**Background**

We automate warehouses and need a driverless stand-up reach truck that a driver can also step onto and take over. Our customers store pallets and long crates in aisles too tight for a counterbalanced truck. The first trucks go to pilot sites, so they must be easy to repair there. We expect to build 60 a year.

**Goals**

- Carry 1,600 kg at 600 mm from the fork face, and long crates of 800 kg centred at 1,000 mm, on at least 1,800 mm of fork.
- Raise the forks to at least 4,600 mm, at 0.2 m/s or more with full load.
- Take pallets 1,000 mm wide and 1,200 mm deep, and set them down wholly ahead of the truck's own legs.
- Trim the load at least 40 mm to each side, 2° down and 3° up.
- Travel at 2.5 m/s or more under a driver.
- Work 6 hours on one charge at an average draw of 4 kW.

**Constraints**

- Doors are 3,000 mm high and 1,600 mm wide. From rear to fork face the truck may measure 1,800 mm.
- Unladen mass with battery: 4,200 kg at most.
- Dry indoor floors, with joints and cover plates up to 10 mm proud.
- Site chargers are 36 V. Batteries are swapped sideways onto roller stands 165 mm above the floor.
- Forks must be exchangeable to ISO 2328 class 2.
- Driverless operation to ISO 3691-4, with personnel detection and stopping at performance level d.
- Mid-priced for an automated truck: cost matters, but less than uptime and safety.
- The maker has a general steel fabrication and machine shop with painting and assembly. Suppliers cover castings, forgings, gears, plastics, sheet metal, hydraulics and electronics.

---

**What the load does to the truck**

The payload weighs 15.7 kN. Folded, its centre lies at x = 2,045 mm; reached out, at 2,655 mm. The load wheels' pivot is at 1,778 mm, so the tipping moment is 1,600 kg x 0.877 m = 1,403 kg m. The battery alone resists with 910 x 1.133 = 1,031 kg m; the drive unit, chassis and mast add the rest. The heavy battery is therefore ballast as well as supply.

The long crate is milder: 800 kg x 1.0 m is less than 1,600 x 0.6 m at the fork face.

**Getting high through a low door, and out past the legs**

| Choice | Alternative | Why it loses |
|---|---|---|
| Three-stage mast, 2,420 mm lowered | Two stages | 4,515 mm of lift needs a 2,258 mm stroke; with 535 mm of overlap and 215 mm of ends it stands 3,008 mm, over the door |
| Scissor between mast and forks | Mast that slides between the legs | The whole mast moves with a raised load, and the guard and legs lose the fixed mast that braces them |
| Sprung caster | Rigid caster | With both legs evenly loaded, it would take 285 / (285 + 410) = 41% of the rear load off the driven, braked wheel |

The folded fork face is at 1,445 mm and the leg tips at 1,932 mm, so the reach must exceed 487 mm. I choose 610 mm, which leaves 123 mm.

**Mast**

A centre cylinder lifts the carriage 1,680 mm through chains. Two side cylinders then raise the two moving stages by 1,670 mm each, for 5,020 mm in all. At full height the roller base is 2,205 - 1,670 = 535 mm. The reached payload gives 15.7 kN x 1.56 m / 0.535 m / 2 = 23 kN a roller; with the fork gear I estimate 31 kN.

The nested rails are I-beams of 145 x 80 mm, 16 mm thick. 31 kN x 535 mm over a section modulus of 174,000 mm³ gives 95 MPa, at a full section clear of the roller notches. The fixed outer channel has 115,000 mm³ and sees 144 MPa.

**Scissor**

The arms are 25 mm plate, 860 mm between end pins. Reached out, their ends are only 455 mm apart in height. The centre of an outer arm then sees about 7.3 kN m; 149 mm of depth less the 50 mm bush seat gives 82 MPa. One 70 x 16 tube joins both inner arms at their pivot, and a bolted tie keeps the outer arms from twisting. Shims set the side play.

**Legs and wheels**

With the load out, each leg carries about 20 kN (estimate). Over 780 mm that twists the 170 x 15 cross tube with 15.6 kN m, or 30 MPa. Two 127 mm wheels in rocker plates share each leg's load.

The wheel boxes' lower edges lie 22 mm above the floor. At 12 mm, a 10 mm joint would leave only 2 mm for what the tyres squash and wear. At 22 mm it leaves 12: wear may take 5, as the wheels are changed at 117 mm, and squash takes about 2 (estimate). The box plates are 110 mm deep at the wheels but 68 mm at the front bolt. There 20 kN x 188 mm = 3.76 kN m, over a net 29,900 mm³ for both plates, gives 126 MPa.

The spring loads the caster with only 1.5 to 2 kN. A post stops its arm at 3°, so it still props the truck when it leans.

**What each axis needs and gets**

| Axis | Need | Rated |
|---|---|---|
| Traction | 2% of 5,350 kg: 1,050 N | 400 N m / 0.1715 m = 2,330 N; 5.6 kW / 3 m/s = 1,870 N at top speed |
| Steering, standing | 0.6 x 19 kN (estimate) x 35 mm = 400 N m | 400 N m, peak 800 |
| Free lift | (1,600 + 620 kg) x 9.81 = 21.8 kN | 35 kN |
| Mast lift | (2 x 2,427 + 243 kg) x 9.81 = 50 kN | 68 kN |
| Reach | 1,200 N m (estimate) | 1,700 N m |
| Tilt | 15.7 kN x 0.81 m, plus 2 for the forks = 14.7 kN m | 18 kN m |
| Sideshift | 0.1 x 98 kN on the pads = 10 kN | 20 kN |

The steering motor drives through 50:1 and a 72:18 gear pair, under a sealed slewing bearing. The lifts draw 12.4 litres from a 20-litre tank.

**Making 60 a year**

At this volume nothing repays a mould or die. Plate, bar and weld fixtures carry the design.

| Pieces | Material | Process and what it asks |
|---|---|---|
| Chassis, frames, arms | S355 | Cut plate, welded; pin holes finished in line afterwards |
| Torque arms, leg bars | S355 | Flame-cut; the leg's tongue milled and reamed with its wheel box |
| Moving mast rails | S355 | Milled in one piece from bar, so no seam crosses a roller track; much metal becomes chips |
| Scissor tracks | Wear steel, 450 HB | Cut plate; the rolled face is the track |
| Shells, cabinet, tank | S235 | Laser-cut, bent or rolled |
| Pivot pins, axles | 42CrMo4 | Turned, hardened, ground |
| Steering gears | C45 | Hobbed, induction-hardened |
| Slide pads | Acetal | Sawn or cut, screwed on |
| Console cover, mast screen | ABS, PC | Cut from sheet and bent hot |

**Bought units**

Forks, cylinders, motors, gear unit, bearings, wheels, chains, valves, battery, inverters and sensors are bought. These are the parts pilot sites will replace.

**Stopping safely**

A safety controller reads three scanners, the stop buttons, speed, steering angle and lift height. It cuts inverter torque, contactors, brake supply and valve coils. The brake gives 60 N m x 20 / 0.1715 m = 7.0 kN, or 1.3 m/s² fully laden if the tyre grips. That must be measured before the scanners' fields are set.

**Hoses over a moving mast**

Carriage hoses and cable run in their own sheave grooves beside the chains. The larger free-lift hose has a separate pulley of 90 mm root radius, the tightest bend it allows. Reach hoses hang in loops under the scissor's centre.

**Building and servicing**

Weld and paint the chassis with legs and outer mast, then fit wheels, drive and hydraulics. Lower in the nested stages, then the complete scissor and carriage. Cabinet, guard and battery follow. The drive wheel comes out aft behind a screwed cover. Each battery retainer lifts 72 mm out of its slot, and the tray rolls out over a sill 3 mm below it.

**Check against the brief**

| Target | Verdict |
|---|---|
| 60 a year | Not shown: work out the shop's hours, above all for milling 240 rails |
| 1,600 kg at 600 mm; 800 kg at 1,000 mm | Mast rails in overall bending, scissor arms and cross tubes met by calculation (at most 144 MPa; S355 yields at 325 or more); rail flanges under the rollers, weld fatigue, the other frames and stability at full height to be worked out, then tested |
| Fork length 1,800 mm | Met: 2,035 mm |
| Fork height 4,600 mm | Met: 5,105 mm |
| Lift 0.2 m/s laden | To be tested: planned at 0.24 m/s |
| Pallet 1,000 mm wide | Met: 1,038 mm between the wheel axles' ends |
| Pallet 1,200 mm deep | Open: the forks stand out 835 mm behind it; the buyer must say if that space is free, or take a second, shorter pair for pallets |
| Tight aisles | Open: 3,619 mm long over the forks; ask for the aisle width and work out the turn |
| Driver's takeover, easy repair | Drawn: 281 mm step, tiller, handle, mode key; both to be tried on the first truck |
| Set down ahead of the legs | Met: 123 mm |
| Trim | Met: ±50 mm, 3° down, 4° up |
| Travel 2.5 m/s | Met by calculation: 3.0 m/s |
| 6 hours at 4 kW | Not met with an aged battery: 36 V x 875 Ah x 0.8 / 4 kW = 6.3 h when new, but 5.0 h at 80% of its capacity |
| Door 3,000 x 1,600 mm | Met: 2,705 x 1,382 mm |
| Rear to fork face 1,800 mm | Met: under 1,600 mm, with the roof sensor's cable |
| Mass 4,200 kg | To be weighed: the pieces add up to about 3,750 kg |
| 10 mm floor joints | Clearance met by calculation: 22 mm under the wheel boxes, less 10 for the joint, 5 for wear and 2 for squash (estimate), leaves 5 mm; to be tested. Missed when starting laden at a square edge: 20 kN on the front load wheels x tan 33° = 13 kN, over the drive's peak 6.4 kN; needs load wheels of about 420 mm, unless the buyer's edges are bevelled |
| 36 V, side swap at 165 mm | Met: 36 V battery, roller tops at 165 mm |
| ISO 2328 class 2 | Met: 407 mm over the bars |
| ISO 3691-4, level d | Not shown: calculate each function's level and the scanners' view past a low load, then test |
| Cost | Not costed: to be done before release |

These weak spots stay open:

- A low pallet has 19 mm a side between the legs, so the sideshift must be centred first; the controller must enforce it.
- The forks must rise 300 mm before they tilt; does that suit the buyer?
- Steering at standstill uses the whole lasting torque: weigh the drive wheel's load, and fit a stronger motor if it is over 19 kN.
- Travel slows while the pump lifts, because the supply is held to 450 A; the buyer must confirm the pace.

**Ageing batteries**

At 80% of its capacity a battery lasts 6.3 x 0.8 = 5.0 h. Will the buyer swap it earlier, or pay for 4 kW x 6 h / (36 V x 0.8 x 0.8) = 1,042 Ah and a bigger, heavier bay?

The model below doesn't have the bigger bay. Its release waits for the buyer's answer.

design.py (build123d, millimetres) builds the pieces and their assembly, and ends with product, the parts list, where each made piece names the folder of its shop programs. Its other words: bodies: what moves as one, the first standing still; joins: how the copies of a body hold; joints: a tree, each at 0 in the pose drawn; stops: copies that meet at the end of a range; loops: pins that close a linkage; couples: gears, screws, belts and cables; rolls: how it runs on the floor; springs: their two ends; cables: drawn only; order: each copy with the way it comes from, and how far; show: about six seconds of the product at work; along: threaded on before the wire is fixed; carries: the load of its use; yearly: how many are made in a year; spec: the ratings, loads, sizes and flows of such a product; drives: what moves each axis; tools: tool points with their payload; unit: two parts of one bought reducer or screw; tolerances: datums, sizes and fits that matter, by piece. Part 1 of 7:

FILE: design.py
"""Autonomous stand-up reach truck: 36 V, 1,600 kg, three-stage mast, pantograph reach, tilt and sideshift."""
import functools
import math

from build123d import *


# x runs from the rear corners to the fork tips, y to the truck's left. A pair is (from, to); a y pair is the left side's.
# The plates of a weldment are drawn from that weldment's datums; a corner is (u, v) or (u, v, radius).
SIDES = (-1, 1)
UP, DOWN, FORE, AFT, LEFT, RIGHT = (0, 0, 1), (0, 0, -1), (1, 0, 0), (-1, 0, 0), (0, 1, 0), (0, -1, 0)
CLEAR = {3: 3.4, 4: 4.5, 5: 5.5, 6: 6.6, 8: 9, 10: 11, 12: 13.5, 16: 17.5, 20: 22}
PITCH = {3: 0.5, 4: 0.7, 5: 0.8, 6: 1, 8: 1.25, 10: 1.5, 12: 1.75, 16: 2, 20: 2.5}
CLIP = {25: (23.9, 1.2, 3), 30: (28.6, 1.5, 3.5), 35: (33, 1.5, 3.9)}  # DIN 471: groove, thickness, width
SUNK = {6: 13.8, 10: 22.8}  # countersink for ISO 10642
PIN_PLAY, END_PLAY, ARM_PLAY, PIN_END, WELD_PLAY, LEAD_IN, SEAT_GRIP, SEAT_PLAY, PILOT_PLAY = 0.06, 0.4, 0.5, 5, 0.2, 0.8, 0.03, 0.02, 0.05

# ---- Chassis
CLEARANCE = 65
SKIRT_T, SKIRT_Y = 8, (522, 530)
SKIRT_PATH = [(420, -526), (10, -526, 74), (-72, -200, 600), (-72, 200, 600), (10, 526, 74), (420, 526)]
SKIRT_TOP = [(250, 432), (394, 493)]
REAR_X, ARCH_Y, ARCH_Z, SHELL_END, SHELL_T, DOOR_T = -68, -200, 203, 110, 6, 4
BULKHEAD_X, WALL_X, PARTITION_Y = (413, 425), (866, 878), (30, 42)
TOP_Z, SLOPE_X, SLOPE, BODY_FRONT = 1514, 485, 18.7, 874
CONSOLE_Z, SHELF_Z, BELLY_Z, FLOOR_Z, MAT_T = (1030, 1040), (1020, 1030), (CLEARANCE, 85), (270, 276), 5
LEDGE, LEDGE_X, FLOOR_SCREW_X = 20, (70, 413), (90, 380)
SILL_TOP, TONGUE_Y, KEEPER_Y = 162, (514, 522), (501, 513)
STOP_BOLTS = [(766, 336), (512, 213)]
DECK_T, COVER_T, BAY_FLOOR_T, TAB, TAB_T = 6, 10, 12, 40, 8
TAB_X, TAB_SLOPE, TOP_SCREW_Y = 130, (90, 350), (-400, -60, 100, 480)
DOOR_SCREW_Z, DOOR_Z, DOOR_GRIP = (600, 1400), (436, 1510), (78, 990)
HINGE_Z, HINGE_TAB, DOOR_OPEN = (600, 1350), (16, 48), 90
WELD_ON_HINGE_L = 100  # length
WELD_ON_HINGE_D = 16  # barrel diameter
WELD_ON_HINGE_PIN = 9  # pin diameter
WELD_ON_HINGE_LIFT = 36  # height that the door lifts to come off
WELD_ON_HINGE_RING = 1.5  # thickness of the brass ring between the halves
WELD_ON_HINGE_NIPPLE = 0  # 1 if the upper half has a grease nipple M6, else 0
HATCH_Y, HATCH_END, HATCH_TOP, HATCH_GAP, HATCH_SCREW_Z, HATCH_SCREW_IN = 45, 80, 378, 2, (90, 350), 14  # the drive wheel comes out aft; its end is measured from the corner
BATTERY_X, BATTERY_HALF, BATTERY_Z = (433, 858), 490, (165, 932)
GUIDE, GUIDE_Z, GUIDE_LEAD = (800, 5, 40), (300, 800), 60  # the strips leave the tray 6 mm of play
BATTERY_ROLLER_D, BATTERY_ROLLER_Y = 60, (-345, -115, 115, 345)
PLUG_AT = (WALL_X[1], -450, 1215)
SCANNER_AT, PEDAL_AT = (-34, -31, BELLY_Z[1]), (270, -200, FLOOR_Z[1])
SCANNER_X, SCANNER_W, SCANNER_BASE, SCANNER_HEAD, SCANNER_SCREWS = (-40, 42), 106, 30, (76, 46), [(25, -43), (25, 43)]
SCAN_Z, SCAN_END, BELLY_RIB_X = (116, 165), 150, (45, 57)  # the rear scanner looks past both corners through this slot
TILLER_AT, STOP_AT, HANDLE_AT = (260, 65), (40, 110), (190, -300)  # the handle is measured down the slope
KEY_AT, MODE_AT, KEY_SWITCH, KEY_NOTCH = (100, 110), (150, 110), (30, 9, 42, 45), (3.2, 13)  # bezel, rim, key and depth; IEC 60947-5-1 hole 22.3 with its notch

# ---- Drive unit at the left rear
STEER = (190, 285)
DRIVE_D, DRIVE_W, DRIVE_PLATE_Z, MOTOR_PILOT = 343, 140, (465, 490), 232
STEER_RING = dict(bore=180, split=250, outer=320, high=29, step=3, inner_pcd=212, outer_pcd=290, screw=10, count=8)
MODULE, RING_TEETH, PINION_TEETH, GEAR_T, BACKLASH, STEER_ANGLE = 4, 72, 18, 25, 0.2, -45
RING_SEAT, RING_SEAT_D, GEAR_BORE = 3, STEER_RING["outer"] + 0.1, STEER_RING["bore"] + 0.3  # the recess centres the slewing bearing on the motor's pilot
GEAR_Z = DRIVE_PLATE_Z[0] + RING_SEAT - STEER_RING["high"] - STEER_RING["step"] - GEAR_T
ROOT_FORM = [(1.2, 0.1), (0.2, 0.44), (0, 1)]  # the hob's fillet: height over the root, share of the half gap
GEAR_CENTRES = MODULE * (RING_TEETH + PINION_TEETH) / 2
ENCODER_ANGLE, ENCODER_D, ENCODER_H, ENCODER_PCD, ENCODER_GEAR_T = 45, 36, 65, 100, 15
TERMINAL_OUT, TERMINAL_PITCH, TERMINAL_Z, PUMP_PORT = 116, 35, (150, 200), (62, -150)
SHAFT_D, PINION_BORE, PINION_T, KEY, KEYWAY = 25, 30, 30, (8, 7, 28), 3.3  # DIN 6885 key
PINION_Z, BRAKE_D, BRAKE_H = GEAR_Z + GEAR_T - PINION_T, 165, 66
SPEED_SENSOR, SPEED_FLANGE, SPEED_PCD, SPEED_HUB_D, ROTOR_END = (72, 42), (100, 4), 88, 20, 30  # the safety encoder also shuts the brake's bore
HELICAL_RATIO, BEVEL_RATIO, BEVEL_Y, WHEEL_PCD = 4, 5, 110, 100
MOTOR_H, MOTOR_PCD, BRAKE_PCD, STEER_MOTOR_PCD, STEER_MOTOR_LUGS, MOTOR_FLANGE = 310, 276, 145, 132, (0, 100, -100), 15

# ---- Sprung twin-wheel caster at the right rear
CASTER, TRAIL, CASTER_D, CASTER_W, CASTER_LEG_T = (185, -410), 40, 190, 56, 30
CASTER_RING = dict(bore=60, split=114, outer=170, high=22, step=2, inner_pcd=84, outer_pcd=146, screw=8, count=6)
CASTER_ARM_Z, CASTER_DISC_Z, CASTER_HINGE, LUG_T, LUG_X, CASTER_BUSH = (232, 252), (193, 208), (-225, 205), 25, (56, 83), (25, 28, 25)
# The spring loads the caster with 1.5 to 2 kN, so that the drive wheel keeps its grip; the post stops the arm at 3 degrees
SPRING_Y, SPRING_D, SPRING_WIRE, SPRING_COILS, SPRING_FREE, SPRING_POST_H = -60, 100, 12, 5, 175, 136.5

# ---- Hydraulics and power stage
PUMP_AT, PUMP_PCD, BUFFER = (285, 165), 240, (40, 30, 23)  # rubber mounts: diameter, height, studs
TANK_AT, TANK, TANK_T, TANK_PLATE_T = (250, 405), (270, 200, 390), 3, 12  # 20 litres, of which the lift draws 12.4
BREATHER_AT, RETURN_AT, DRAIN_AT, TANK_SCREWS = (250, 460), (335, 460), (360, 390), (300, 150)
DRAIN_VALVE_AT, DRAIN_TAB = (40, 385, 528), (50, 66)  # a hose leads the oil past the motor and its brake to a valve behind the door
FILLER_NECK, FILLER_CAP, DIPSTICK = (42, 84), (58, 30), 260  # the cap stands over the deck
FILTER_AT, FILTER_SCREWS, FILTER_PORT = (160, 440), (70, 70), (48, -36)  # hangs under the shelf, behind the door
BULKHEAD_WINDOW, MAST_WINDOW, WINDOW_R = ((50, 300), (1075, 1200)), ((215, 365), (1060, 1200)), 20
SINK_X, SINK_Y, SINK_T = (440, 850), (-505, 170), 12
UNIT_FLANGE = 6
UNITS = {"Inverter": (240, 165, 85), "Steering controller": (160, 110, 55), "Main contactor": (110, 60, 100), "Fuse holder": (130, 60, 45), "Steering fuse": (100, 44, 35),
         "Control fuse": (100, 44, 35), "Converter": (150, 90, 55), "Master controller": (150, 110, 45), "Valve block": (190, 120, 110),
         "Computer": (260, 190, 85), "Safety controller": (170, 110, 115), "Sensor hub": (134, 240, 32), "Pallet camera": (100, 44, 50)}
SINK_UNITS = [("Inverter", 570, -395), ("Inverter", 570, -205), ("Steering controller", 540, -30), ("Main contactor", 780, -392), ("Main contactor", 780, -322),
              ("Fuse holder", 775, -190), ("Converter", 770, -110), ("Master controller", 765, 50), ("Steering fuse", 775, -260), ("Control fuse", 775, -455)]
VALVE_AT, FAN_AT, FAN_PITCH = (720, 330), (200, 1400), 105

# ---- Straddle legs
LEG_AXIS, TUBE_D, TUBE_WALL, TORQUE_ARM_R = (998, 165), 170, 15, 98
TORQUE_ARM_Y, LEG_Y, LEG_X, LEG_Z = (535, 610), (535, 675), (1031, 1422), (54, 144)
BOX_T, BOX_GAP, BOX_BOLTS, LEG_TIP = 20, 96, [(1462, 88), (1590, 88)], 1932
FIT_BOLT, FIT_SEAT = (21, 30, 65), 14  # DIN 609 M20: shank, its length, whole length; box and tongue are reamed together
LOAD_D, LOAD_W, ROCKER_X, TANDEM, ROCKER_T, ROCKER_GAP = 127, 92, 1778, 71, 12, 0.5
ROCKER_BUSH, LEG_SCANNER_X = (30, 34, ROCKER_T), 1376  # a scanner on each leg watches its flank and the way ahead

# ---- Mast: an outer channel 145 x 48 and two nested I-beams 145 x 80; each stage runs on a roller at its foot and one at the head of the rail round it
RAIL_X, RAIL_H, RAIL_WALL, FLANGE_W, NEST = (1020, 1165), 48, 16, 80, 18  # the middle rail stands NEST behind the other two
OUTER_Y, MIDDLE_Y, INNER_Y = 381, 329, 277
BASE_Z, OUTER_TOP, MIDDLE_TOP, INNER_TOP = (CLEARANCE, 90), 2290, 2405, 2410
CHEEK_Y = (OUTER_Y, 401)
STAGE_LIFT, FREE_LIFT = 1670, 1680  # 5,020 in all; at full height the stages still overlap by 535, and a roller bears 31 kN with the load reached out
ROLLER_D, STAGE_ROLLER_Z, FRAME_ROLLER_Z, ROLLER_ROOM = 112.5, (150, 2355), (150, 395, 640), 65
ROLLER_NOTCH_R = 5  # a notch in the flange lets the next stage's roller in
ROLLER_SHOULDER, ROLLER_SEAT, ROLLER_SHIM = 2, 27, (45, 55, 3)  # the rail's web keeps each roller on its stub; 0 to 6 mm of shims behind it set the side play
PAD_X, BRACKET_TOP, HEAD_PIN_D, HEAD_PIN_GROOVE = (1024, 1150), 2420, 56, (46, 7.2)
HEAD_PIN_SCREW, HEAD_PIN_DOG = (10, 25), (7, 5)  # ISO 4028: the dog point stands in the pin's groove and takes the roller's side thrust
STOP_BLOCK, STOP_BLOCK_SCREW = (70, 20, 32), 20  # ISO 3691-1: keeps the carriage in its rails
CROSS_X, CROSS_Z, COLLAR_Z, GUSSET_T = (885, 905), (1870, 1990), (1965, 1990), 10
HEAD_Z, CAP_Z = (2220, 2380), (2380, MIDDLE_TOP)
TIE_X, MIDDLE_FOOT_X, MIDDLE_FOOT_Z, FOOT_SCREWS = (1000, RAIL_X[0]), (986, RAIL_X[0] - NEST), (90, 150), [(293, 106), (293, 134)]
INNER_FOOT_Z, INNER_TIE_Z, INNER_HEAD_Z = (155, 195), (1000, 1025), (2280, INNER_TOP)
SIDE_RAM, SIDE_BARREL_D, SIDE_ROD_D, SIDE_BARREL_TOP = (955, 345), 70, 45, 2120
FREE_RAM_X, FREE_BARREL_D, FREE_ROD_D, FREE_BARREL_TOP, FREE_ROD_TOP, FREE_EAR_Y = 1000, 90, 70, 1220, 1250, 70
FREE_RAM_SHIM = (30, 42, 3)  # 0 to 6 mm of shims under the barrel's foot bring its flange level with the inner tie
CROSSHEAD_W, FREE_SHEAVE_Z, HEAD_SHEAVE = 60, 1320, (212, 2280)
SHEAVE_D, SHEAVE_RIM, SHEAVE_WEB, SHEAVE_BEARING, CHAIN_D = 100, 120, 4, (35, 72, 27), 16
GROOVE_W, ANCHOR_W = 30, 26  # ISO 4347 LH1234: 27.5 over the pins, and 1.05 times that between the flanges
LINE_D, LANE_W, LANE_WEB, SHEAVE_LANES = 12, 13, 3, {"Narrow sheave": 1, "Sheave": 2}  # each DN6 hose or cable has its own groove, at the chain's pitch radius
LIFT_HOSE_D, PULLEY, PULLEY_X, PULLEY_HUB = 20, (180, 212, 28), 965, (12.2, 30, 22)  # root, rim, width: the free lift's compact DN12 hose needs a radius of 90
SHEAVE_GAP, BEARING_SUNK, BORE_CLIP = 3, 7, (75, 2.5, 6.5)  # DIN 472: groove, thickness, width
CHAIN_KEEPER_D, CHAIN_KEEPER_R, CHAIN_KEEPER_SUNK = 12, 79, 12  # a rod over each sheave keeps a slack chain in its groove
ANCHOR_RISE, ANCHOR_STUD = 18, 80  # the anchors stand on a lock nut, with 10 mm left to take up the chain
GUARD_BOLTS, WORK_LAMP_AT, WORK_LAMP_SCREWS = [(924, 2350), (941, 2310)], (1110, 2300), [(12, -20), (12, 20)]
GUARD_STOP, GUARD_ARM_LOW = 50, 2205  # the guard arm's end bears on a welded block, 100 mm under its bolts
LAMP_GUARD_PATH, LAMP_GUARD_D, LAMP_GUARD_R = [(1144, 0, 2222), (1144, 75, 2222), (1150, 75, 2385), (1030, 75, 2303), (1120, 75, 2236), (1120, 0, 2236)], 12, 18
SCREEN_SCREWS, SCREEN_HALF, SCREEN_Z, SCREEN_BEND_R = [(s * 300, z) for z in (1345, 1965, 2255) for s in SIDES], 395, (1325, 2010, 2200, 2280), 40
LIFT_SENSOR_AT, LIFT_SENSOR_SCREWS, WIRE_X = (1235, -330, 168), [(38, -40), (38, 40)], 1185

# ---- Pantograph, folded behind the carriage
FRAME_Y, TRACK_Y, TRACK_W, TRACK_GAP, TRACK_L = (200, 225), (175, 200), 20, 70, (820, 480)  # the rear tracks also stiffen their side plates past the top roller
REAR_FRAME_X, REAR_FRAME_Z, FRONT_FRAME_X, FRONT_TRACK_Z = (1030, 1165), (92, 1035), (1170, 1280), 115
REAR_FOOT_T, REAR_TOP_T, REAR_TOP_SCREW_X = 25, 20, (1055, 1140)
REAR_WEB_X, ANCHOR_SHELF_Z = (1080, 1100), (265, 290)
REAR_PIVOT, FRONT_PIVOT, PIVOT_Z, ARM_L, REACH = 1105, 1225, 985, 860, 610
INNER_ARM_Y, OUTER_ARM_Y, BOSS_END, ARM_ROLLER_Y = (105, 130), (135, 160), 196, 172.5
PIVOT_TUBE, ARM_HEAD_D = (70, 16), (92, 84)  # one tube through both inner arms takes the moment of their overhung bushes
SIDE_PLAY, PIVOT_SHIM_D, WEAR_PLUG, PLUG_SHIM = 0.2, 45, (20, 12), (14, 20, 1.5)  # shims set the scissor's side play, at its pivots and behind a plug in each roller stub
PIVOT_D, PIVOT_BUSH, CENTRE_D, CENTRE_BUSH, CAP_PCD = 35, (35, 39, 30), 45, (45, 50, 25), 26
ARM_TUBE, ARM_TUBES = (60, 100, 6), [(10, 310), (25, -140)]
ARM_TIE, ARM_TIE_AT, ARM_TIE_SCREWS, ARM_TIE_THREAD = (40, 100), (24, 290), (-30, 30), (16, 38)  # screws of class 10.9 clamp the tie, which keeps the outer arms from twisting
RAM_BASE, RAM_LUG, RAM_Y, EYE_W, CLEVIS_T = (1132, 375), (25, 180), 70, 26, 12
LOWER_CROSS_X, UPPER_CROSS_X, SELECTOR_Z, SELECTOR_SCREWS = (1280, 1310), (1280, 1300), 670, (100, 70)

# ---- Tilt frame, sideshift carriage, forks
TILT_AT, TILT_Y, TILT_RANGE, SHIFT = (1235, 680), (226, 251), (-3, 4), 50
TILT_RAM_X, TILT_RAM_Z, TILT_LUG_Y, ROD_LUG_Y = (1140, 1338), 250, (45, 60), (16, 36)  # tilted down, the rod's pin swings into the lower cross plate's gap between the tilt lugs
TILT_THROAT_R = 15  # the load hangs on this corner of the side plate, behind the hook rail
TOP_BAR_X, TOP_BAR_Z, LOW_BAR_X, LOW_BAR_Z = (1336.5, 1366.5), (425, 493), (1314, 1354), (130, 200)
PAD_Y, PAD_L, PAD_T, PAD_SCREW, TILT_BAR_HALF, STIFFENER_T = 238, 120, 5, 45, 300, 20
SADDLE_H, SADDLE_SCREW_DOWN, PAD_WEAR = 35, 20, 3  # the saddle's screws sit in its idle front leg, the thrust pad's lie PAD_WEAR under its face
GREASE_D, GREASE_OFF, HOOK_NIPPLE_OFF = 4, 24, -11.5  # a nipple feeds each pad
SHIFT_RAM, SHIFT_BARREL_D, SHIFT_EAR = (1361, 320), 58, 45
SHIFT_FLANGE, SHIFT_NECK, SHIFT_FLOAT, SHIFT_PLAY = (40, 6), 20, 4, 0.5  # two collars on the rod's end float in the end bar, so that the pads guide the carriage
FACE_X, CARRIAGE_Z, BAR_H, LIP, CARRIAGE_HALF = (1384, 1400), (116, 523), 80, 13, 440  # ISO 2328 class 2: 407 over the bars, 16 x 13 lips
HOOK_RAIL, BACK_BAR_T, END_BAR_X, END_BAR_T = (65, 47, 12), 20, (1324, FACE_X[0]), 30
END_BAR_HEEL_Z = 150  # the end bar reaches down behind the back bar, as far as the backrest's side, and is welded to its top and its back
KEEPER_HALF, KEEPER_SCREW_Y, KEEPER_T, NOTCH_Y = 70, (-54, -18, 18, 54), 15, range(130, 400, 50)
KEEPER_L, KEEPER_H, KEEPER_PLAY, KEEPER_ROOT_R = 85, 30, 2, 2  # the keeper's lip hooks behind the low bar, and holds the carriage when the fork tips are pushed up
FORK_Y, FORK_W, FORK_T, FORK_Z, FORK_TOP, FORK_TIP, TIP_T = 330, 100, 45, 40, 592, 3480, 22
LEAD_WAY, SENSOR_BORE, SENSOR_SUNK, SENSOR_DEEP, HOOK_PLAY = 8, 15, 9, 60, 1.5
BACKREST_T, BACKREST_Z, BACKREST_X, BACKREST_BARS, BACKREST_SCREWS = 12, (640, 1325), (1384, 1424), range(-325, 326, 130), [(1354, 235), (1354, 420)]
BACKREST_BAR = (30, 8)
HOOD_X, HOOD_Z, HOOD_T, HOOD_SCREWS = (1222, 1424), (747, 1085), 4, [(1392, 790), (1392, 1030)]

# ---- Overhead guard and automation kit
ROOF_Z, GUARD_T, ROOF_PLATE_T = (2315, 2410), 10, 6
ROOF_BAR_X, ROOF_BAR_Z = (846, 858), (2235, 2345)  # ISO 3691-1: over 25 mm from the middle stage
REAR_BAR_X, REAR_BAR_WAYS = (75, 87), [(-30, 2365), (25, 2365)]  # carries the ribs' rear ends to the bow and the post
BOW_PATH = [(520, -495), (10, -495, 85), (-68, -190, 600), (-68, 190, 600), (10, 495, 85), (520, 495)]
GUARD_ARM_PATH = [(520, 495), (610, 495, 30), (835, 406, 30), (1000, 406)]
RIB_Y, BAY_Y, RIB_WAY = range(-390, 391, 130), 325, (483, 2375)
POST_AT, POST, POST_FOOT, POST_SCREWS = (55, 445), (40, 50, 4), (112, 70, 16), [(15, 445), (95, 445)]
SEAT_CORNER, SEAT_T, SEAT_GAP, SEAT_GUSSET = (125, 405), 25, 3, (72, 100, 150)  # the post stands on the chassis, and the deck comes off beside it
LIDAR_X, LIDAR_Z, LIDAR_SCREWS, PEDESTAL_T = 582, 2470, (70, 70), 3
LIDAR_H, LIDAR_COLLAR, LIDAR_HEAD = 148, (88, 11), (68, 46)
TOWER_AT, RADIO_AT, ROOF_SHELF_T, RADIO_SCREW = (762, -BAY_Y, 2345), (220, BAY_Y, 2352), 8, 35
CAMERA_HALF, CAMERA_Z, CAMERA_SCREWS, BRACKET_T = 55, (2585, 2705), [(-40, 2625), (0, 2625)], 6
HANGER_Y, SPOT_SCREWS, SOUNDER_SCREWS = 45, [(-55, 2230), (-25, 2230)], [(103, 2215), (103, 2270)]
CABINET_X, CABINET_Y, CABINET_Z, CABINET_T, CABINET_WALL_T, CABINET_COVER_T = (69, 848), (183, 399), (TOP_Z + DECK_T, 1930), 4, 6, 3
CABINET_SCREWS, CABINET_TAB_Z, COVER_GAP = [(x, y) for x in (130, 380) for y in (225, 290)], (1570, 1880), 2
CABINET_UNITS, BOARD_AT = [("Computer", 270, 1770), ("Safety controller", 560, 1810)], (600, 1640)
PARTITION_WAY, DRIVE_PLATE_WAY = (330, 190), (40, 100)  # cable ways
RISER_AT, ROOF_WAY, PANEL_WAY, CAMERA_WAY = (610, 330), (805, 300), [(715, 83), (735, 270)], (-30, 0)  # cable ways
BOARD, BOARD_HOLES, BOARD_PLUGS, BOARD_T, STANDOFF_H = (130, 80), (120, 70), [(-40, -30), (36, -30), (36, 30), (14, -30)], 1.6, 10
GROMMETS = {"Loom grommet": (50, 42, CABINET_T), "Cabinet grommet": (25, 19, CABINET_T), "Panel grommet": (25, 19, BRACKET_T), "Roof grommet": (25, 19, ROOF_PLATE_T),
            "Rib grommet": (36, 30, GUARD_T), "Bar grommet": (25, 19, 12), "Riser grommet": (72, 64, CABINET_T), "Deck grommet": (72, 64, DECK_T), "Partition grommet": (50, 42, 12), "Drive plate grommet": (50, 42, 25)}  # hole, bore, panel
CONDUIT_AT, CONDUIT_D, CONDUIT_WALL, CONDUIT_TOP = (643, BAY_Y), 32, 2, 2345
PANEL_AT, PANEL_YAW, PANEL, PANEL_T, PANEL_RETURN, PANEL_SCREWS = (705, 23), -45, (220, 200, 290), 3, 30, [(720, 225), (800, 225)]
ANTENNA_AT, ANTENNA = (753, 23), [(12, 10), (5, 40)]
TOUCH, TOUCH_Z, KEYPAD, KEYPAD_Z = (176, 148, 12), -108, (206, 96, 30), -240


def mid(pair):
    return (pair[0] + pair[1]) / 2


def span(pair):
    return pair[1] - pair[0]


def polar(d, angles, centre=(0, 0)):
    return [(centre[0] + d / 2 * math.cos(math.radians(a)), centre[1] + d / 2 * math.sin(math.radians(a))) for a in angles]


def circle_of(d, count, start=0, centre=(0, 0)):
    return polar(d, [start + 360 * k / count for k in range(count)], centre)


def grid(du, dv, centre=(0, 0)):
    return [(centre[0] + a * du / 2, centre[1] + b * dv / 2) for a in SIDES for b in SIDES]


def unit_holes(name, centre=(0, 0)):
    return grid(UNITS[name][0] - 16, UNITS[name][1] - 16, centre)


def inset(path, d):
    """A clockwise path moved d toward its inside."""
    points = [complex(*p[:2]) for p in path]
    normals = [-1j * (b - a) / abs(b - a) for a, b in zip(points, points[1:])]
    moved = [p + d * (m + n) / (1 + (m / n).real) for p, m, n in zip(points, normals[:1] + normals, normals + normals[-1:])]
    return [(q.real, q.imag, *(r - d for r in p[2:])) for q, p in zip(moved, path)]


def toward(a, b, distance):
    f = distance / math.dist(a[:2], b[:2])
    return (a[0] + (b[0] - a[0]) * f, a[1] + (b[1] - a[1]) * f)


def flipped(corners):
    return [(u, -v, *r) for u, v, *r in corners]


def symmetric(half):
    """An outline from its half at positive v."""
    return half + flipped(half)[::-1]


def swapped(corners):
    return [(v, u, *r) for u, v, *r in corners]


def across(point, y=0):
    return (point[0], y, point[1])


def at(point, way=UP):
    return Location(Plane(point, x_dir=LEFT if abs(way[0]) == 1 else Vector(FORE) - Vector(way) * way[0], z_dir=way))


def on_arm(lean, u, v):
    """Where a point of the inner arm lies, in x and z, when the arms lean so far."""
    s, c = math.sin(math.radians(lean)), math.cos(math.radians(lean))
    return (REAR_PIVOT + (ARM_L / 2 - v) * s + u * c, PIVOT_Z - (ARM_L / 2 - v) * c + u * s)


# ---- Worked out
MAST_X, MIDDLE_X = mid(RAIL_X), mid(RAIL_X) - NEST
STOP_BLOCK_Z, PAD_PLACE_Y = INNER_TOP - STOP_BLOCK[2] / 2, OUTER_Y - RAIL_WALL / 2
FOOT_NOTCH_Z, HEAD_NOTCH_Z = (0, STAGE_ROLLER_Z[0] + ROLLER_ROOM), (STAGE_ROLLER_Z[1] - ROLLER_ROOM, MIDDLE_TOP + 20)
INSIDE_PATH = inset(SKIRT_PATH, SKIRT_T / 2)
_shell, _door = inset(SKIRT_PATH, (SKIRT_T - SHELL_T) / 2), inset(SKIRT_PATH, (SKIRT_T - DOOR_T) / 2)
SHELL_PATH = [toward(_shell[4], _shell[3], SHELL_END), _shell[4], (BODY_FRONT, _shell[5][1])]
DOOR_PATH = [(_door[3][0], PARTITION_Y[0] - 8), _door[3], toward(_door[4], _door[3], SHELL_END + 3)]
REAR_SLANT = math.degrees(math.atan2(SKIRT_PATH[4][0] - SKIRT_PATH[3][0], SKIRT_PATH[4][1] - SKIRT_PATH[3][1]))
DOOR_FACE = Pos(*SHELL_PATH[0], 0) * Rot(0, 0, -REAR_SLANT)
HINGE_R = WELD_ON_HINGE_D / 2
HINGE_AT = (SHELL_T / 2 - DOOR_T - HINGE_R, -HINGE_TAB[0] / 2)
HATCH_PATH = [(SKIRT_PATH[3][0], HATCH_Y + HATCH_GAP), SKIRT_PATH[3], toward(SKIRT_PATH[4], SKIRT_PATH[3], HATCH_END + HATCH_GAP)]
HATCH_FACE = Pos(*toward(SKIRT_PATH[4], SKIRT_PATH[3], HATCH_END), 0) * Rot(0, 0, -REAR_SLANT)
HATCH_TABS = [p for z in HATCH_SCREW_Z for p in (at((REAR_X, PARTITION_Y[1] + TAB / 2, z), AFT), HATCH_FACE * at((SKIRT_T / 2, -HATCH_SCREW_IN, z), AFT))]
SLOPE_FACE = Pos(SLOPE_X, 0, TOP_Z) * Rot(0, SLOPE, 0)
TOP_BEND, DECK_WAY = 150, SLOPE_FACE * Pos((RISER_AT[0] - SLOPE_X) / math.cos(math.radians(SLOPE)), RISER_AT[1], 0)
STEER_MOTOR_AT, ENCODER_AT = polar(2 * GEAR_CENTRES, [STEER_ANGLE, ENCODER_ANGLE], STEER)
ENCODER_SCREWS = polar(ENCODER_PCD, [ENCODER_ANGLE + 90, ENCODER_ANGLE - 90], ENCODER_AT)
SPRING_H = CASTER_ARM_Z[0] - BELLY_Z[1]
LEG_MID = mid(LEG_Y)
CHAIN_R, CHAIN_OUT = (SHEAVE_D + CHAIN_D) / 2, SHEAVE_GAP + SHEAVE_WEB + GROOVE_W / 2
FREE_RAM_Z = INNER_FOOT_Z[1] + FREE_RAM_SHIM[2]
HEAD_CHAIN_X, FREE_CHAIN_Y = CROSS_X[1] + CHAIN_OUT, CROSSHEAD_W / 2 + CHAIN_OUT
FOLDED, SPREAD = (math.degrees(math.asin((FRONT_PIVOT - REAR_PIVOT + out) / ARM_L)) for out in (0, REACH))
CENTRE, LOWER_Z, RAM_HEAD = on_arm(FOLDED, 0, 0), on_arm(FOLDED, 0, -ARM_L / 2)[1], on_arm(FOLDED, *RAM_LUG)
RAM_CLOSED = math.dist(RAM_BASE, RAM_HEAD)
RAM_STROKE = math.dist(RAM_BASE, on_arm(SPREAD, *RAM_LUG)) - RAM_CLOSED
RAM_LEAN = math.degrees(math.atan2(RAM_HEAD[0] - RAM_BASE[0], RAM_HEAD[1] - RAM_BASE[1]))
SCREEN_T = CROSS_X[0] - WALL_X[1]
_low, _high = WALL_X[1] + SCREEN_T / 2, ROOF_BAR_X[0] - SCREEN_T / 2
SCREEN_PATH = [(_low, SCREEN_Z[0]), (_low, SCREEN_Z[1], SCREEN_BEND_R), (_high, SCREEN_Z[2], SCREEN_BEND_R), (_high, SCREEN_Z[3])]
HOOK_RAIL_X, HOOK_RAIL_TOP = FACE_X[0] - HOOK_RAIL[0] / 2, CARRIAGE_Z[1] - LIP
BACK_BAR_X, BACK_BAR_Z = (FACE_X[0] - BACK_BAR_T, FACE_X[0]), (CARRIAGE_Z[0] + LIP, CARRIAGE_Z[0] + BAR_H)
KEEPER_STEP = BACK_BAR_X[1] - LOW_BAR_X[0] + KEEPER_PLAY
SENSOR_Z, LEAD_WAY_ENDS = FORK_Z + FORK_T - TIP_T / 2, [(FORK_TIP - SENSOR_DEEP + 2, FORK_Z + FORK_T - TIP_T / 2), (FACE_X[1], FORK_Z + FORK_T / 2)]
_hood_y, _hood_z = CARRIAGE_HALF + BACKREST_T + HOOD_T / 2, HOOD_Z[1] - HOOD_T / 2
HOOD_PATH = [(-_hood_y, HOOD_Z[0]), (-_hood_y, _hood_z, 7), (_hood_y, _hood_z, 7), (_hood_y, HOOD_Z[0])]
HUB_AT = (HOOD_X[0] + UNITS["Sensor hub"][0] / 2, 0)
TANK_PATH = [(-TANK[0] / 2 + TANK_T, (TANK_T - TANK[1]) / 2), ((TANK[0] - TANK_T) / 2, (TANK_T - TANK[1]) / 2, 5.5), ((TANK[0] - TANK_T) / 2, TANK[1] / 2)]
CABINET_PATH = inset([(CABINET_X[0], CABINET_Z[0]), (CABINET_X[0], CABINET_Z[1], 10), (CABINET_X[1], CABINET_Z[1], 10), (CABINET_X[1], CABINET_Z[0])], CABINET_T / 2)
CABINET_TABS = [(x, z) for x in (CABINET_X[0] + CABINET_T + TAB / 2, CABINET_X[1] - CABINET_T - TAB / 2) for z in CABINET_TAB_Z]
PEDESTAL_PATH = [(-104, 1.5), (-76, 1.5, 5.5), (-62, LIDAR_Z - ROOF_Z[1] - 1.5, 5.5), (62, LIDAR_Z - ROOF_Z[1] - 1.5, 5.5), (76, 1.5, 5.5), (104, 1.5)]
PANEL_PATH = inset([(PANEL[0] / 2, PANEL[1] / 2), (PANEL[0] / 2, -PANEL[1] / 2, 7), (-PANEL[0] / 2, -PANEL[1] / 2, 7), (-PANEL[0] / 2, PANEL_RETURN - PANEL[1] / 2)], PANEL_T / 2)
PANEL_BACK_PATH = [((PANEL[1] - PANEL_T) / 2, 0), ((PANEL[1] - PANEL_T) / 2, PANEL_T / 2 - PANEL[2], 5.5), (PANEL_T - PANEL[1] / 2, PANEL_T / 2 - PANEL[2])]
PANEL_PLACE = Pos(*PANEL_AT, CABINET_Z[1]) * Rot(0, 0, PANEL_YAW)


def top_path(t):
    return [(-90, TOP_Z + t / 2), (SLOPE_X + t / 2 * math.tan(math.radians(SLOPE / 2)), TOP_Z + t / 2, TOP_BEND + t / 2), tuple((SLOPE_FACE * Pos(410, 0, t / 2)).position)[::2]]


# Turned pieces are lists of steps (diameter, length) along z; stubs have their welded face at z = 0.
def journal(d, length, play=SEAT_PLAY, end=PIN_END):
    """A seat, its DIN 471 groove and the end beyond it."""
    groove, thick, _ = CLIP[d]
    return [(d - play, length), (groove, thick + 0.1), (d - play, end - thick - 0.1)]


def pin_steps(d, grip):
    return journal(d, grip + 2 * END_PLAY, PIN_PLAY)[:0:-1] + journal(d, grip + 2 * END_PLAY, PIN_PLAY)


BOX_GRIP, CASTER_GRIP = BOX_GAP + 2 * (BOX_T + ROCKER_GAP + ROCKER_T), CASTER_LEG_T + 2 * (CASTER_W + 4)
PINS = {"Load axle": (25, BOX_GRIP), "Caster axle": (25, CASTER_GRIP), "Clevis pin": (25, EYE_W + 2 + 2 * CLEVIS_T), "Tilt ram pin": (25, 2 * TILT_LUG_Y[1]),
        "Tilt rod pin": (25, 2 * ROD_LUG_Y[1]), "Pivot shaft": (PIVOT_D, 2 * FRAME_Y[1]), "Tilt pin": (PIVOT_D, TILT_Y[1] - FRAME_Y[0])}
STUBS = {"Roller stub": [(40 - WELD_PLAY, 12), (56, ROLLER_SHOULDER), (45 - SEAT_PLAY, ROLLER_SEAT)],
         "Sheave stub": [(40 - WELD_PLAY, 16), (45, SHEAVE_GAP + BEARING_SUNK), *journal(SHEAVE_BEARING[0], SHEAVE_BEARING[2])],
         "Pulley stub": [(40 - WELD_PLAY, 16), (45, SHEAVE_GAP + BEARING_SUNK), *journal(SHEAVE_BEARING[0], SHEAVE_BEARING[2], end=PULLEY_X - CROSS_X[1] - SHEAVE_GAP - BEARING_SUNK - SHEAVE_BEARING[2])],
         "Rocker stub": [(35 - WELD_PLAY, 16), (ROCKER_BUSH[0] - 2 * PIN_PLAY, ROCKER_GAP + ROCKER_T)],
         "Inner arm stub": [(40 - WELD_PLAY, 20), (48, ARM_ROLLER_Y - INNER_ARM_Y[1]), *journal(30, 19)],
         "Outer arm stub": [(40 - WELD_PLAY, 20), (48, ARM_ROLLER_Y - OUTER_ARM_Y[1]), *journal(30, 19)],
         "Ram stub": [(30 - WELD_PLAY, 20), (42, INNER_ARM_Y[0] - RAM_Y - EYE_W / 2 - END_PLAY), *journal(25, EYE_W + 2 * END_PLAY, PIN_PLAY)],
         "Centre stub": [(50 - WELD_PLAY, 20), (66, OUTER_ARM_Y[0] - INNER_ARM_Y[1] - ARM_PLAY), (CENTRE_D - PIN_PLAY, span(OUTER_ARM_Y) + 2 * ARM_PLAY)]}
BOSS_STEPS, COLLAR_STEPS = [(55 - WELD_PLAY, 22), (66, BOSS_END - OUTER_ARM_Y[1])], [SHIFT_FLANGE, (SHIFT_NECK, (END_BAR_T + SHIFT_PLAY) / 2)]
PLUG_FLOOR_Y = FRAME_Y[0] - SIDE_PLAY - WEAR_PLUG[1] - PLUG_SHIM[2]
HEAD_PIN_STEPS = [(HEAD_PIN_D - PIN_PLAY, (span(CHEEK_Y) - HEAD_PIN_GROOVE[1]) / 2), HEAD_PIN_GROOVE, (HEAD_PIN_D - PIN_PLAY, (span(CHEEK_Y) - HEAD_PIN_GROOVE[1]) / 2 + RAIL_WALL + ROLLER_SHOULDER), (45 - SEAT_PLAY, ROLLER_SEAT)]
LANE_D = 2 * CHAIN_R - LINE_D
SHEAVE_STEPS = {name: [(SHEAVE_RIM, SHEAVE_WEB), (SHEAVE_D, GROOVE_W), *[(SHEAVE_RIM, LANE_WEB), (LANE_D, LANE_W)] * lanes, (SHEAVE_RIM, LANE_WEB)] for name, lanes in SHEAVE_LANES.items()}
SHEAVE_W = {name: sum(length for _, length in steps) for name, steps in SHEAVE_STEPS.items()}
_seat, _groove = SHEAVE_BEARING[1] - SEAT_GRIP, BORE_CLIP[1] + 0.15
SHEAVE_BORES = {name: [(_seat, BEARING_SUNK - _groove), (BORE_CLIP[0], _groove), (_seat, SHEAVE_BEARING[2]), (62, wide - BEARING_SUNK - SHEAVE_BEARING[2])] for name, wide in SHEAVE_W.items()}


# ================================================================ Sketch and feature helpers
def shape(corners, mode=Mode.ADD):
    face = Face(Wire.make_polygon([c[:2] for c in corners]))
    for u, v, radius in (c for c in corners if len(c) > 2):
        face = face.fillet_2d(radius, [face.vertices().sort_by_distance((u, v))[0]])
    add(face if face.normal_at().Z > 0 else -face, mode=mode)


def rect(u, v, radius=0, mode=Mode.ADD):
    shape([(a, b, radius)[:3 if radius else 2] for a, b in ((u[0], v[0]), (u[1], v[0]), (u[1], v[1]), (u[0], v[1]))], mode)


def around(centre, size):
    return (centre - size / 2, centre + size / 2)


def discs(points, d, mode=Mode.ADD):
    with Locations(*points):
        Circle(d / 2, mode=mode)


def holes(points, d):
    discs(points, d, Mode.SUBTRACT)


def band(path, t):
    """The section of a bent sheet whose middle follows the path."""
    turn = lambda a, b, c: (b[0] - a[0]) * (c[1] - b[1]) - (b[1] - a[1]) * (c[0] - b[0])
    hands = [0, *(math.copysign(1, turn(*path[k:k + 3])) for k in range(len(path) - 2)), 0]
    faces = [[(*q[:2], *(r + d * hand for r in p[2:])) for q, p, hand in zip(inset(path, d), path, hands)] for d in (t / 2, -t / 2)]
    shape(faces[0] + faces[1][::-1])


def rod(start, way, d, length, mode=Mode.ADD):
    with Locations(at(start, way)):
        Cylinder(d / 2, length, align=(Align.CENTER, Align.CENTER, Align.MIN), mode=mode)


def drill(start, way, d, depth):
    rod(start, way, d, depth, Mode.SUBTRACT)


def countersink(start, way, d, deeper=0):
    with Locations(at(start, tuple(-c for c in way))):
        CounterSinkHole(CLEAR[d] / 2, SUNK[d] / 2 + deeper, 20, 90)


def block(x, y, z, radius=0, mode=Mode.ADD):
    solid = Solid.make_box(span(x), span(y), span(z), Plane((x[0], y[0], z[0])))
    add(solid.fillet(radius, solid.edges()) if radius else solid, mode=mode)


def stepped(steps, z=0):
    """The corners (radius, z) along a row of steps."""
    corners = []
    for d, length in steps:
        corners += [(d / 2, z), (d / 2, z := z + length)]
    return corners


def turned_profile(steps, z=0, bores=None):
    """Half the section of a turned piece, with a lead-in at both ends."""
    skin = stepped(steps, z)
    (r0, z0), (r1, z1) = skin[0], skin[-1]
    inside = stepped(bores, z0)[::-1] if bores else [(0, z1), (0, z0)]
    return [(r0 - LEAD_IN, z0), (r0, z0 + LEAD_IN), *skin[1:-1], (r1, z1 - LEAD_IN), (r1 - LEAD_IN, z1), *inside]


def teeth(count):
    """Involute teeth of 20 degrees, the first on +x."""
    pitch = MODULE * count / 2
    base, root, tip = pitch * math.cos(math.radians(20)), pitch - 1.25 * MODULE, pitch + MODULE
    involute = lambda r: math.tan(a := math.acos(min(1, base / r))) - a
    half = lambda r: math.degrees((math.pi * MODULE / 2 - BACKLASH) / (2 * pitch) + involute(pitch) - involute(r))
    foot = max(base, pitch - 0.85 * MODULE)
    spot = lambda r, a: polar(2 * r, [a])[0]
    edges, step = [], 360 / count
    for a in (k * step for k in range(count)):
        edges.append(Edge.make_three_point_arc(spot(tip, a - half(tip)), spot(tip, a), spot(tip, a + half(tip))))
        for b, s in ((a, 1), (a + step, -1)):
            edges.append(Edge.make_three_point_arc(*(spot(r, b + s * half(r)) for r in (tip, (tip + foot) / 2, foot))))
            fillet_points = [spot(root + rise, b + s * (half(foot) + share * (step / 2 - half(foot)))) for rise, share in ROOT_FORM]
            edges += [Edge.make_line(spot(foot, b + s * half(foot)), fillet_points[0]), Edge.make_three_point_arc(*fillet_points)]
    add(Face(Wire(edges)))


# ================================================================ Chassis
def make_skirt():
    with BuildPart() as part:
        with BuildSketch(Plane.XY.offset(CLEARANCE)):
            band(SKIRT_PATH, SKIRT_T)
        extrude(amount=SKIRT_TOP[1][1] - CLEARANCE)
        with BuildSketch(Plane.XZ):
            shape([(-100, SKIRT_TOP[0][1]), *SKIRT_TOP, (-100, SKIRT_TOP[1][1])])
        extrude(amount=SKIRT_Y[1], both=True, mode=Mode.SUBTRACT)
        with BuildSketch(Plane.XZ.offset(300)):  # caster arch
            shape([(-100, 55), (330, 55), (288, ARCH_Z, 25), (-100, ARCH_Z)])
        extrude(amount=SKIRT_Y[1], mode=Mode.SUBTRACT)
        with BuildSketch(Plane(Pos(REAR_X, ARCH_Y, 0) * Rot(0, 0, REAR_SLANT / 2) * Plane.YZ.location)):  # its end in the rear face
            shape([(-130, 55), (0, 55), (0, ARCH_Z, 30), (-130, ARCH_Z)])
        extrude(amount=40, both=True, mode=Mode.SUBTRACT)
        with BuildSketch(Plane.XY.offset(FLOOR_Z[1])):  # the operator's step
            u, v = flipped(SHELL_PATH)[0]
            shape([*polar(60, [REAR_SLANT, REAR_SLANT + 180], (u, v)), (-120, -200), (-120, PARTITION_Y[0] - 10), (u, PARTITION_Y[0] - 10)])
        extrude(amount=300, mode=Mode.SUBTRACT)
        with BuildSketch(Plane.YZ):  # the scanner's slot and the drive wheel's hatch
            shape([(ARCH_Y - 10, 55), (300, 55), (300, HATCH_TOP), (HATCH_Y, HATCH_TOP, 15), (HATCH_Y, SCAN_Z[1]), (ARCH_Y - 10, SCAN_Z[1])])
        extrude(amount=-100, mode=Mode.SUBTRACT)
        with BuildSketch(Plane(HATCH_FACE * Plane.YZ.location)):
            shape([(-180, 55), (0, 55), (0, HATCH_TOP, 15), (-180, HATCH_TOP)])
        extrude(amount=20, both=True, mode=Mode.SUBTRACT)
    return part.part


def make_wheel_cover():
    """Closes the drive wheel's hatch"""
    top, end = HATCH_TOP - HATCH_GAP, -HATCH_GAP
    with BuildPart() as part:
        with BuildSketch(Plane.XY.offset(CLEARANCE)):
            band(HATCH_PATH, SKIRT_T)
        extrude(amount=top - CLEARANCE)
        with BuildSketch(Plane.YZ):
            rect((0, 300), SCAN_Z)
            rect((0, 100), (top - 30, top + 10))
            rect((HATCH_Y + HATCH_GAP, 150), (top - 60, top), 13, Mode.SUBTRACT)
        extrude(amount=-100, mode=Mode.SUBTRACT)
        with BuildSketch(Plane(HATCH_FACE * Plane.YZ.location)):
            rect((-190, HATCH_END - SCAN_END), SCAN_Z, 10)
            rect((-50, 10), (top - 30, top + 10))
            rect((-100, end), (top - 60, top), 13, Mode.SUBTRACT)
        extrude(amount=20, both=True, mode=Mode.SUBTRACT)
        with Locations(*HATCH_TABS):
            Cylinder(CLEAR[6] / 2, 3 * SKIRT_T, mode=Mode.SUBTRACT)
    return part.part


def make_left_shell():
    with BuildPart() as part:
        with BuildSketch():
            band(SHELL_PATH, SHELL_T)
        extrude(amount=TOP_Z)
        with BuildSketch(Plane.XZ):
            shape([(-100, SKIRT_TOP[0][1]), *SKIRT_TOP, (SKIRT_PATH[0][0], SKIRT_TOP[1][1]), (SKIRT_PATH[0][0], CONSOLE_Z[0], 15), (BODY_FRONT, CONSOLE_Z[0], 8),
                   (BODY_FRONT, TOP_Z - (BODY_FRONT - SLOPE_X) * math.tan(math.radians(SLOPE))), (SLOPE_X, TOP_Z, TOP_BEND), (-100, TOP_Z)])
        extrude(amount=-SKIRT_Y[1], mode=Mode.INTERSECT)
    return part.part


def make_right_shell():
    with BuildPart() as part:
        add(mirror(make_left_shell(), Plane.XZ, mode=Mode.PRIVATE))
    return part.part


def make_door():
    """The motor bay's rear door: on two lift-off hinges, screwed shut"""
    with BuildPart() as part:
        with BuildSketch(Plane.XY.offset(DOOR_Z[0])):
            band(DOOR_PATH, DOOR_T)
        extrude(amount=span(DOOR_Z))
        with BuildSketch(Plane(DOOR_FACE * Plane.YZ.location)):
            with Locations((-90, 760), (-90, 1220)), GridLocations(0, 26, 1, 9):
                SlotOverall(90, 8)
            for z in HINGE_Z:
                rect((-HINGE_TAB[0] - 3, 10), (z - WELD_ON_HINGE_L / 2 - 3, z), 2)
        extrude(amount=10, both=True, mode=Mode.SUBTRACT)
        with BuildSketch(Plane.YZ.offset(REAR_X)), Locations(DOOR_GRIP):
            SlotOverall(90, 26, rotation=90)
        extrude(amount=-DOOR_T, mode=Mode.SUBTRACT)
        for z in DOOR_SCREW_Z:
            drill((REAR_X, mid(PARTITION_Y), z), AFT, CLEAR[6], DOOR_T)
    return part.part


def make_hinge_tab():
    """Stands out from the shell's edge, flush with the door"""
    with BuildPart() as part:
        with BuildSketch(Plane.YZ):
            rect((-HINGE_TAB[0], 0), (0, HINGE_TAB[1]))
        extrude(amount=-DOOR_T)
    return part.part


def roller_holes():
    holes([(y, BATTERY_Z[0] - BATTERY_ROLLER_D / 2) for y in BATTERY_ROLLER_Y], CLEAR[10])


def make_bulkhead():
    with BuildPart() as part:
        with BuildSketch(Plane.YZ):
            rect((-SKIRT_Y[0], SKIRT_Y[0]), (CLEARANCE, TOP_Z))
            roller_holes()
            rect(*BULKHEAD_WINDOW, WINDOW_R, Mode.SUBTRACT)  # cable and hose way
            holes([FAN_AT], 114)
            holes(grid(FAN_PITCH, FAN_PITCH, FAN_AT), 4)
        extrude(amount=span(BULKHEAD_X))
        for y in TOP_SCREW_Y:
            drill((span(BULKHEAD_X) / 2, y, TOP_Z), DOWN, 6, 18)
    return part.part


def make_front_wall():
    with BuildPart() as part:
        with BuildSketch(Plane.YZ):
            shape(swapped(symmetric([(CLEARANCE, SKIRT_Y[0]), (445, SKIRT_Y[0]), (565, CHEEK_Y[1] + 10, 40), (CONSOLE_Z[0] - 10, CHEEK_Y[1] + 10, 20), (CONSOLE_Z[0] - 10, SKIRT_Y[0]), (1378, SKIRT_Y[0])])))
            roller_holes()
            for s in SIDES:  # hose ways to the mast
                rect(around(s * mid(MAST_WINDOW[0]), span(MAST_WINDOW[0])), MAST_WINDOW[1], WINDOW_R, Mode.SUBTRACT)
            rect(around(PLUG_AT[1], 36), around(PLUG_AT[2], 74), 3, Mode.SUBTRACT)
            holes([(PLUG_AT[1] + s * 32, PLUG_AT[2]) for s in SIDES] + SCREEN_SCREWS[:2], 6)
        extrude(amount=span(WALL_X))
    return part.part


def make_partition():
    with BuildPart() as part:
        with BuildSketch(Plane.XZ):
            rect((REAR_X, BULKHEAD_X[0]), (CLEARANCE, TOP_Z))
            holes([PARTITION_WAY], GROMMETS["Partition grommet"][0])
            rect((REAR_X - 20, SCANNER_AT[0] + 14), SCAN_Z, 8, Mode.SUBTRACT)
        extrude(amount=span(PARTITION_Y) / 2, both=True)
        for z in DOOR_SCREW_Z:
            drill((REAR_X, 0, z), FORE, 6, 18)
    return part.part

def make_belly_plate():
    """Its rear edge is the scanner's bumper"""
    edge = REAR_X - SKIRT_T
    with BuildPart() as part:
        with BuildSketch():
            shape([(BULKHEAD_X[0], PARTITION_Y[0]), (edge, PARTITION_Y[0]), (edge, -120, 30), (-40, ARCH_Y, 20), (20, -252, 30), (BULKHEAD_X[0], -252)])
            holes([(SCANNER_AT[0] + u, SCANNER_AT[1] + v) for u, v in SCANNER_SCREWS], 6)
        extrude(amount=span(BELLY_Z))
    return part.part


def make_belly_rib():
    """Carries the caster's end of the belly plate to the partition"""
    with BuildPart() as part:
        with BuildSketch(Plane.YZ):
            shape([(PARTITION_Y[0], BELLY_Z[1]), (PARTITION_Y[0], 230), (-20, 230, 20), (-245, 115, 10), (-245, BELLY_Z[1])])
        extrude(amount=span(BELLY_RIB_X))
    return part.part


def make_battery_guide():
    """Locates the tray fore and aft"""
    length, thick, high = GUIDE
    lead_in = thick * math.tan(math.radians(GUIDE_LEAD))
    with BuildPart() as part:
        with BuildSketch():
            shape([(-length / 2, 0), (length / 2, 0), (length / 2 - lead_in, thick), (lead_in - length / 2, thick)])
        extrude(amount=high / 2, both=True)
    return part.part


def make_bay_floor():
    with BuildPart() as part:
        with BuildSketch():
            RectangleRounded(WALL_X[0] - BULKHEAD_X[1], 2 * KEEPER_Y[0] - 80, 3)
            with GridLocations(0, 230, 1, 3):
                Circle(30, mode=Mode.SUBTRACT)  # acid drains
        extrude(amount=BAY_FLOOR_T)
    return part.part


def make_console_floor():
    with BuildPart() as part:
        with BuildSketch():
            rect((BULKHEAD_X[1], WALL_X[0]), (-SKIRT_Y[0], SKIRT_Y[0]))
            holes(unit_holes("Valve block", VALVE_AT), 6)
            holes(grid(span(SINK_X) - 24, span(SINK_Y) - 24, (mid(SINK_X), mid(SINK_Y))), 8)
        extrude(amount=span(CONSOLE_Z))
    return part.part


def bay_outline(x0):
    side = SKIRT_Y[0]
    if x0 > REAR_X:
        return [(x0, PARTITION_Y[1]), (x0, side), (BULKHEAD_X[0], side), (BULKHEAD_X[0], PARTITION_Y[1])]
    return [(REAR_X + 8, PARTITION_Y[1]), (REAR_X + 8, 200, 200), (10, 470, 30), (90, side), (BULKHEAD_X[0], side), (BULKHEAD_X[0], PARTITION_Y[1])]


def make_drive_plate():
    with BuildPart() as part:
        with BuildSketch():
            shape(bay_outline(REAR_X))
            holes([STEER], MOTOR_PILOT)
            holes([STEER_MOTOR_AT], 60)
            holes([ENCODER_AT], ENCODER_D)
            holes(ENCODER_SCREWS, 8)
            holes([DRIVE_PLATE_WAY], GROMMETS["Drive plate grommet"][0])
            holes(ring_holes(STEER_RING, "outer_pcd", STEER) + circle_of(MOTOR_PCD, 4, 0, STEER), 10)
            holes(polar(STEER_MOTOR_PCD, [STEER_ANGLE + a for a in STEER_MOTOR_LUGS], STEER_MOTOR_AT), 8)
        extrude(amount=span(DRIVE_PLATE_Z))
        drill((*STEER, 0), UP, RING_SEAT_D, RING_SEAT)
    return part.part


def make_pump_shelf():
    with BuildPart() as part:
        with BuildSketch():
            shape(bay_outline(80))
            rect((BULKHEAD_X[0] - 24, BULKHEAD_X[1]), (0, 290), mode=Mode.SUBTRACT)
            holes([PUMP_AT], 150)
            holes([TANK_AT, RETURN_AT], 50)
            holes([DRAIN_AT], 36)
            holes(circle_of(PUMP_PCD, 4, 45, PUMP_AT), CLEAR[8])
            holes(grid(*FILTER_SCREWS, FILTER_AT), 6)
            holes(grid(*TANK_SCREWS, TANK_AT), 8)
        extrude(amount=span(SHELF_Z))
    return part.part


def make_sill():
    with BuildPart() as part:
        with BuildSketch(Plane.XZ):
            rect((SKIRT_PATH[0][0], WALL_X[1]), (CLEARANCE, SILL_TOP))
        extrude(amount=SKIRT_T / 2, both=True)
    return part.part


def make_sill_keeper():
    with BuildPart() as part:
        with BuildSketch(Plane.XZ):
            rect((BULKHEAD_X[1], WALL_X[0]), (CLEARANCE, SILL_TOP - 2))
        extrude(amount=span(KEEPER_Y) / 2, both=True)
    return part.part


def make_retainer():
    with BuildPart() as part:
        with BuildSketch(Plane.XZ):
            shape([(BULKHEAD_X[1] + 1, SILL_TOP), (BODY_FRONT - 4, SILL_TOP), (BODY_FRONT - 4, 446, 10), (540, SKIRT_TOP[1][1], 100), (BULKHEAD_X[1] + 1, SKIRT_TOP[1][1], 5)])
            shape([(549, 405, 10), (733, 405, 10), (733, 436, 10), (549, 460, 10)], Mode.SUBTRACT)
            holes(STOP_BOLTS, 16)
        extrude(amount=SKIRT_T / 2, both=True)
    return part.part


def make_retainer_tongue():
    """Drops between the sill and its keeper"""
    with BuildPart() as part:
        with BuildSketch(Plane.XZ):
            shape([(450, 90, 10), (841, 90, 10), (841, 375, 10), (450, 375, 10)])
            holes(STOP_BOLTS, 16)
        extrude(amount=span(TONGUE_Y) / 2, both=True)
    return part.part


def make_ledge():
    with BuildPart() as part:
        with BuildSketch():
            rect(LEDGE_X, around(0, LEDGE))
            holes([(x, 0) for x in FLOOR_SCREW_X], 6)
        extrude(amount=-LEDGE)
    return part.part


FLOOR_SCREWS = [(x, y) for x in FLOOR_SCREW_X for y in (LEDGE / 2 - SKIRT_Y[0], PARTITION_Y[0] - LEDGE / 2)]


def floor_outline():
    edge = inset(INSIDE_PATH, 1.5)
    return [(BULKHEAD_X[0] - 1.5, edge[0][1]), *edge[1:3], (edge[2][0], PARTITION_Y[0] - 1.5), (BULKHEAD_X[0] - 1.5, PARTITION_Y[0] - 1.5)]
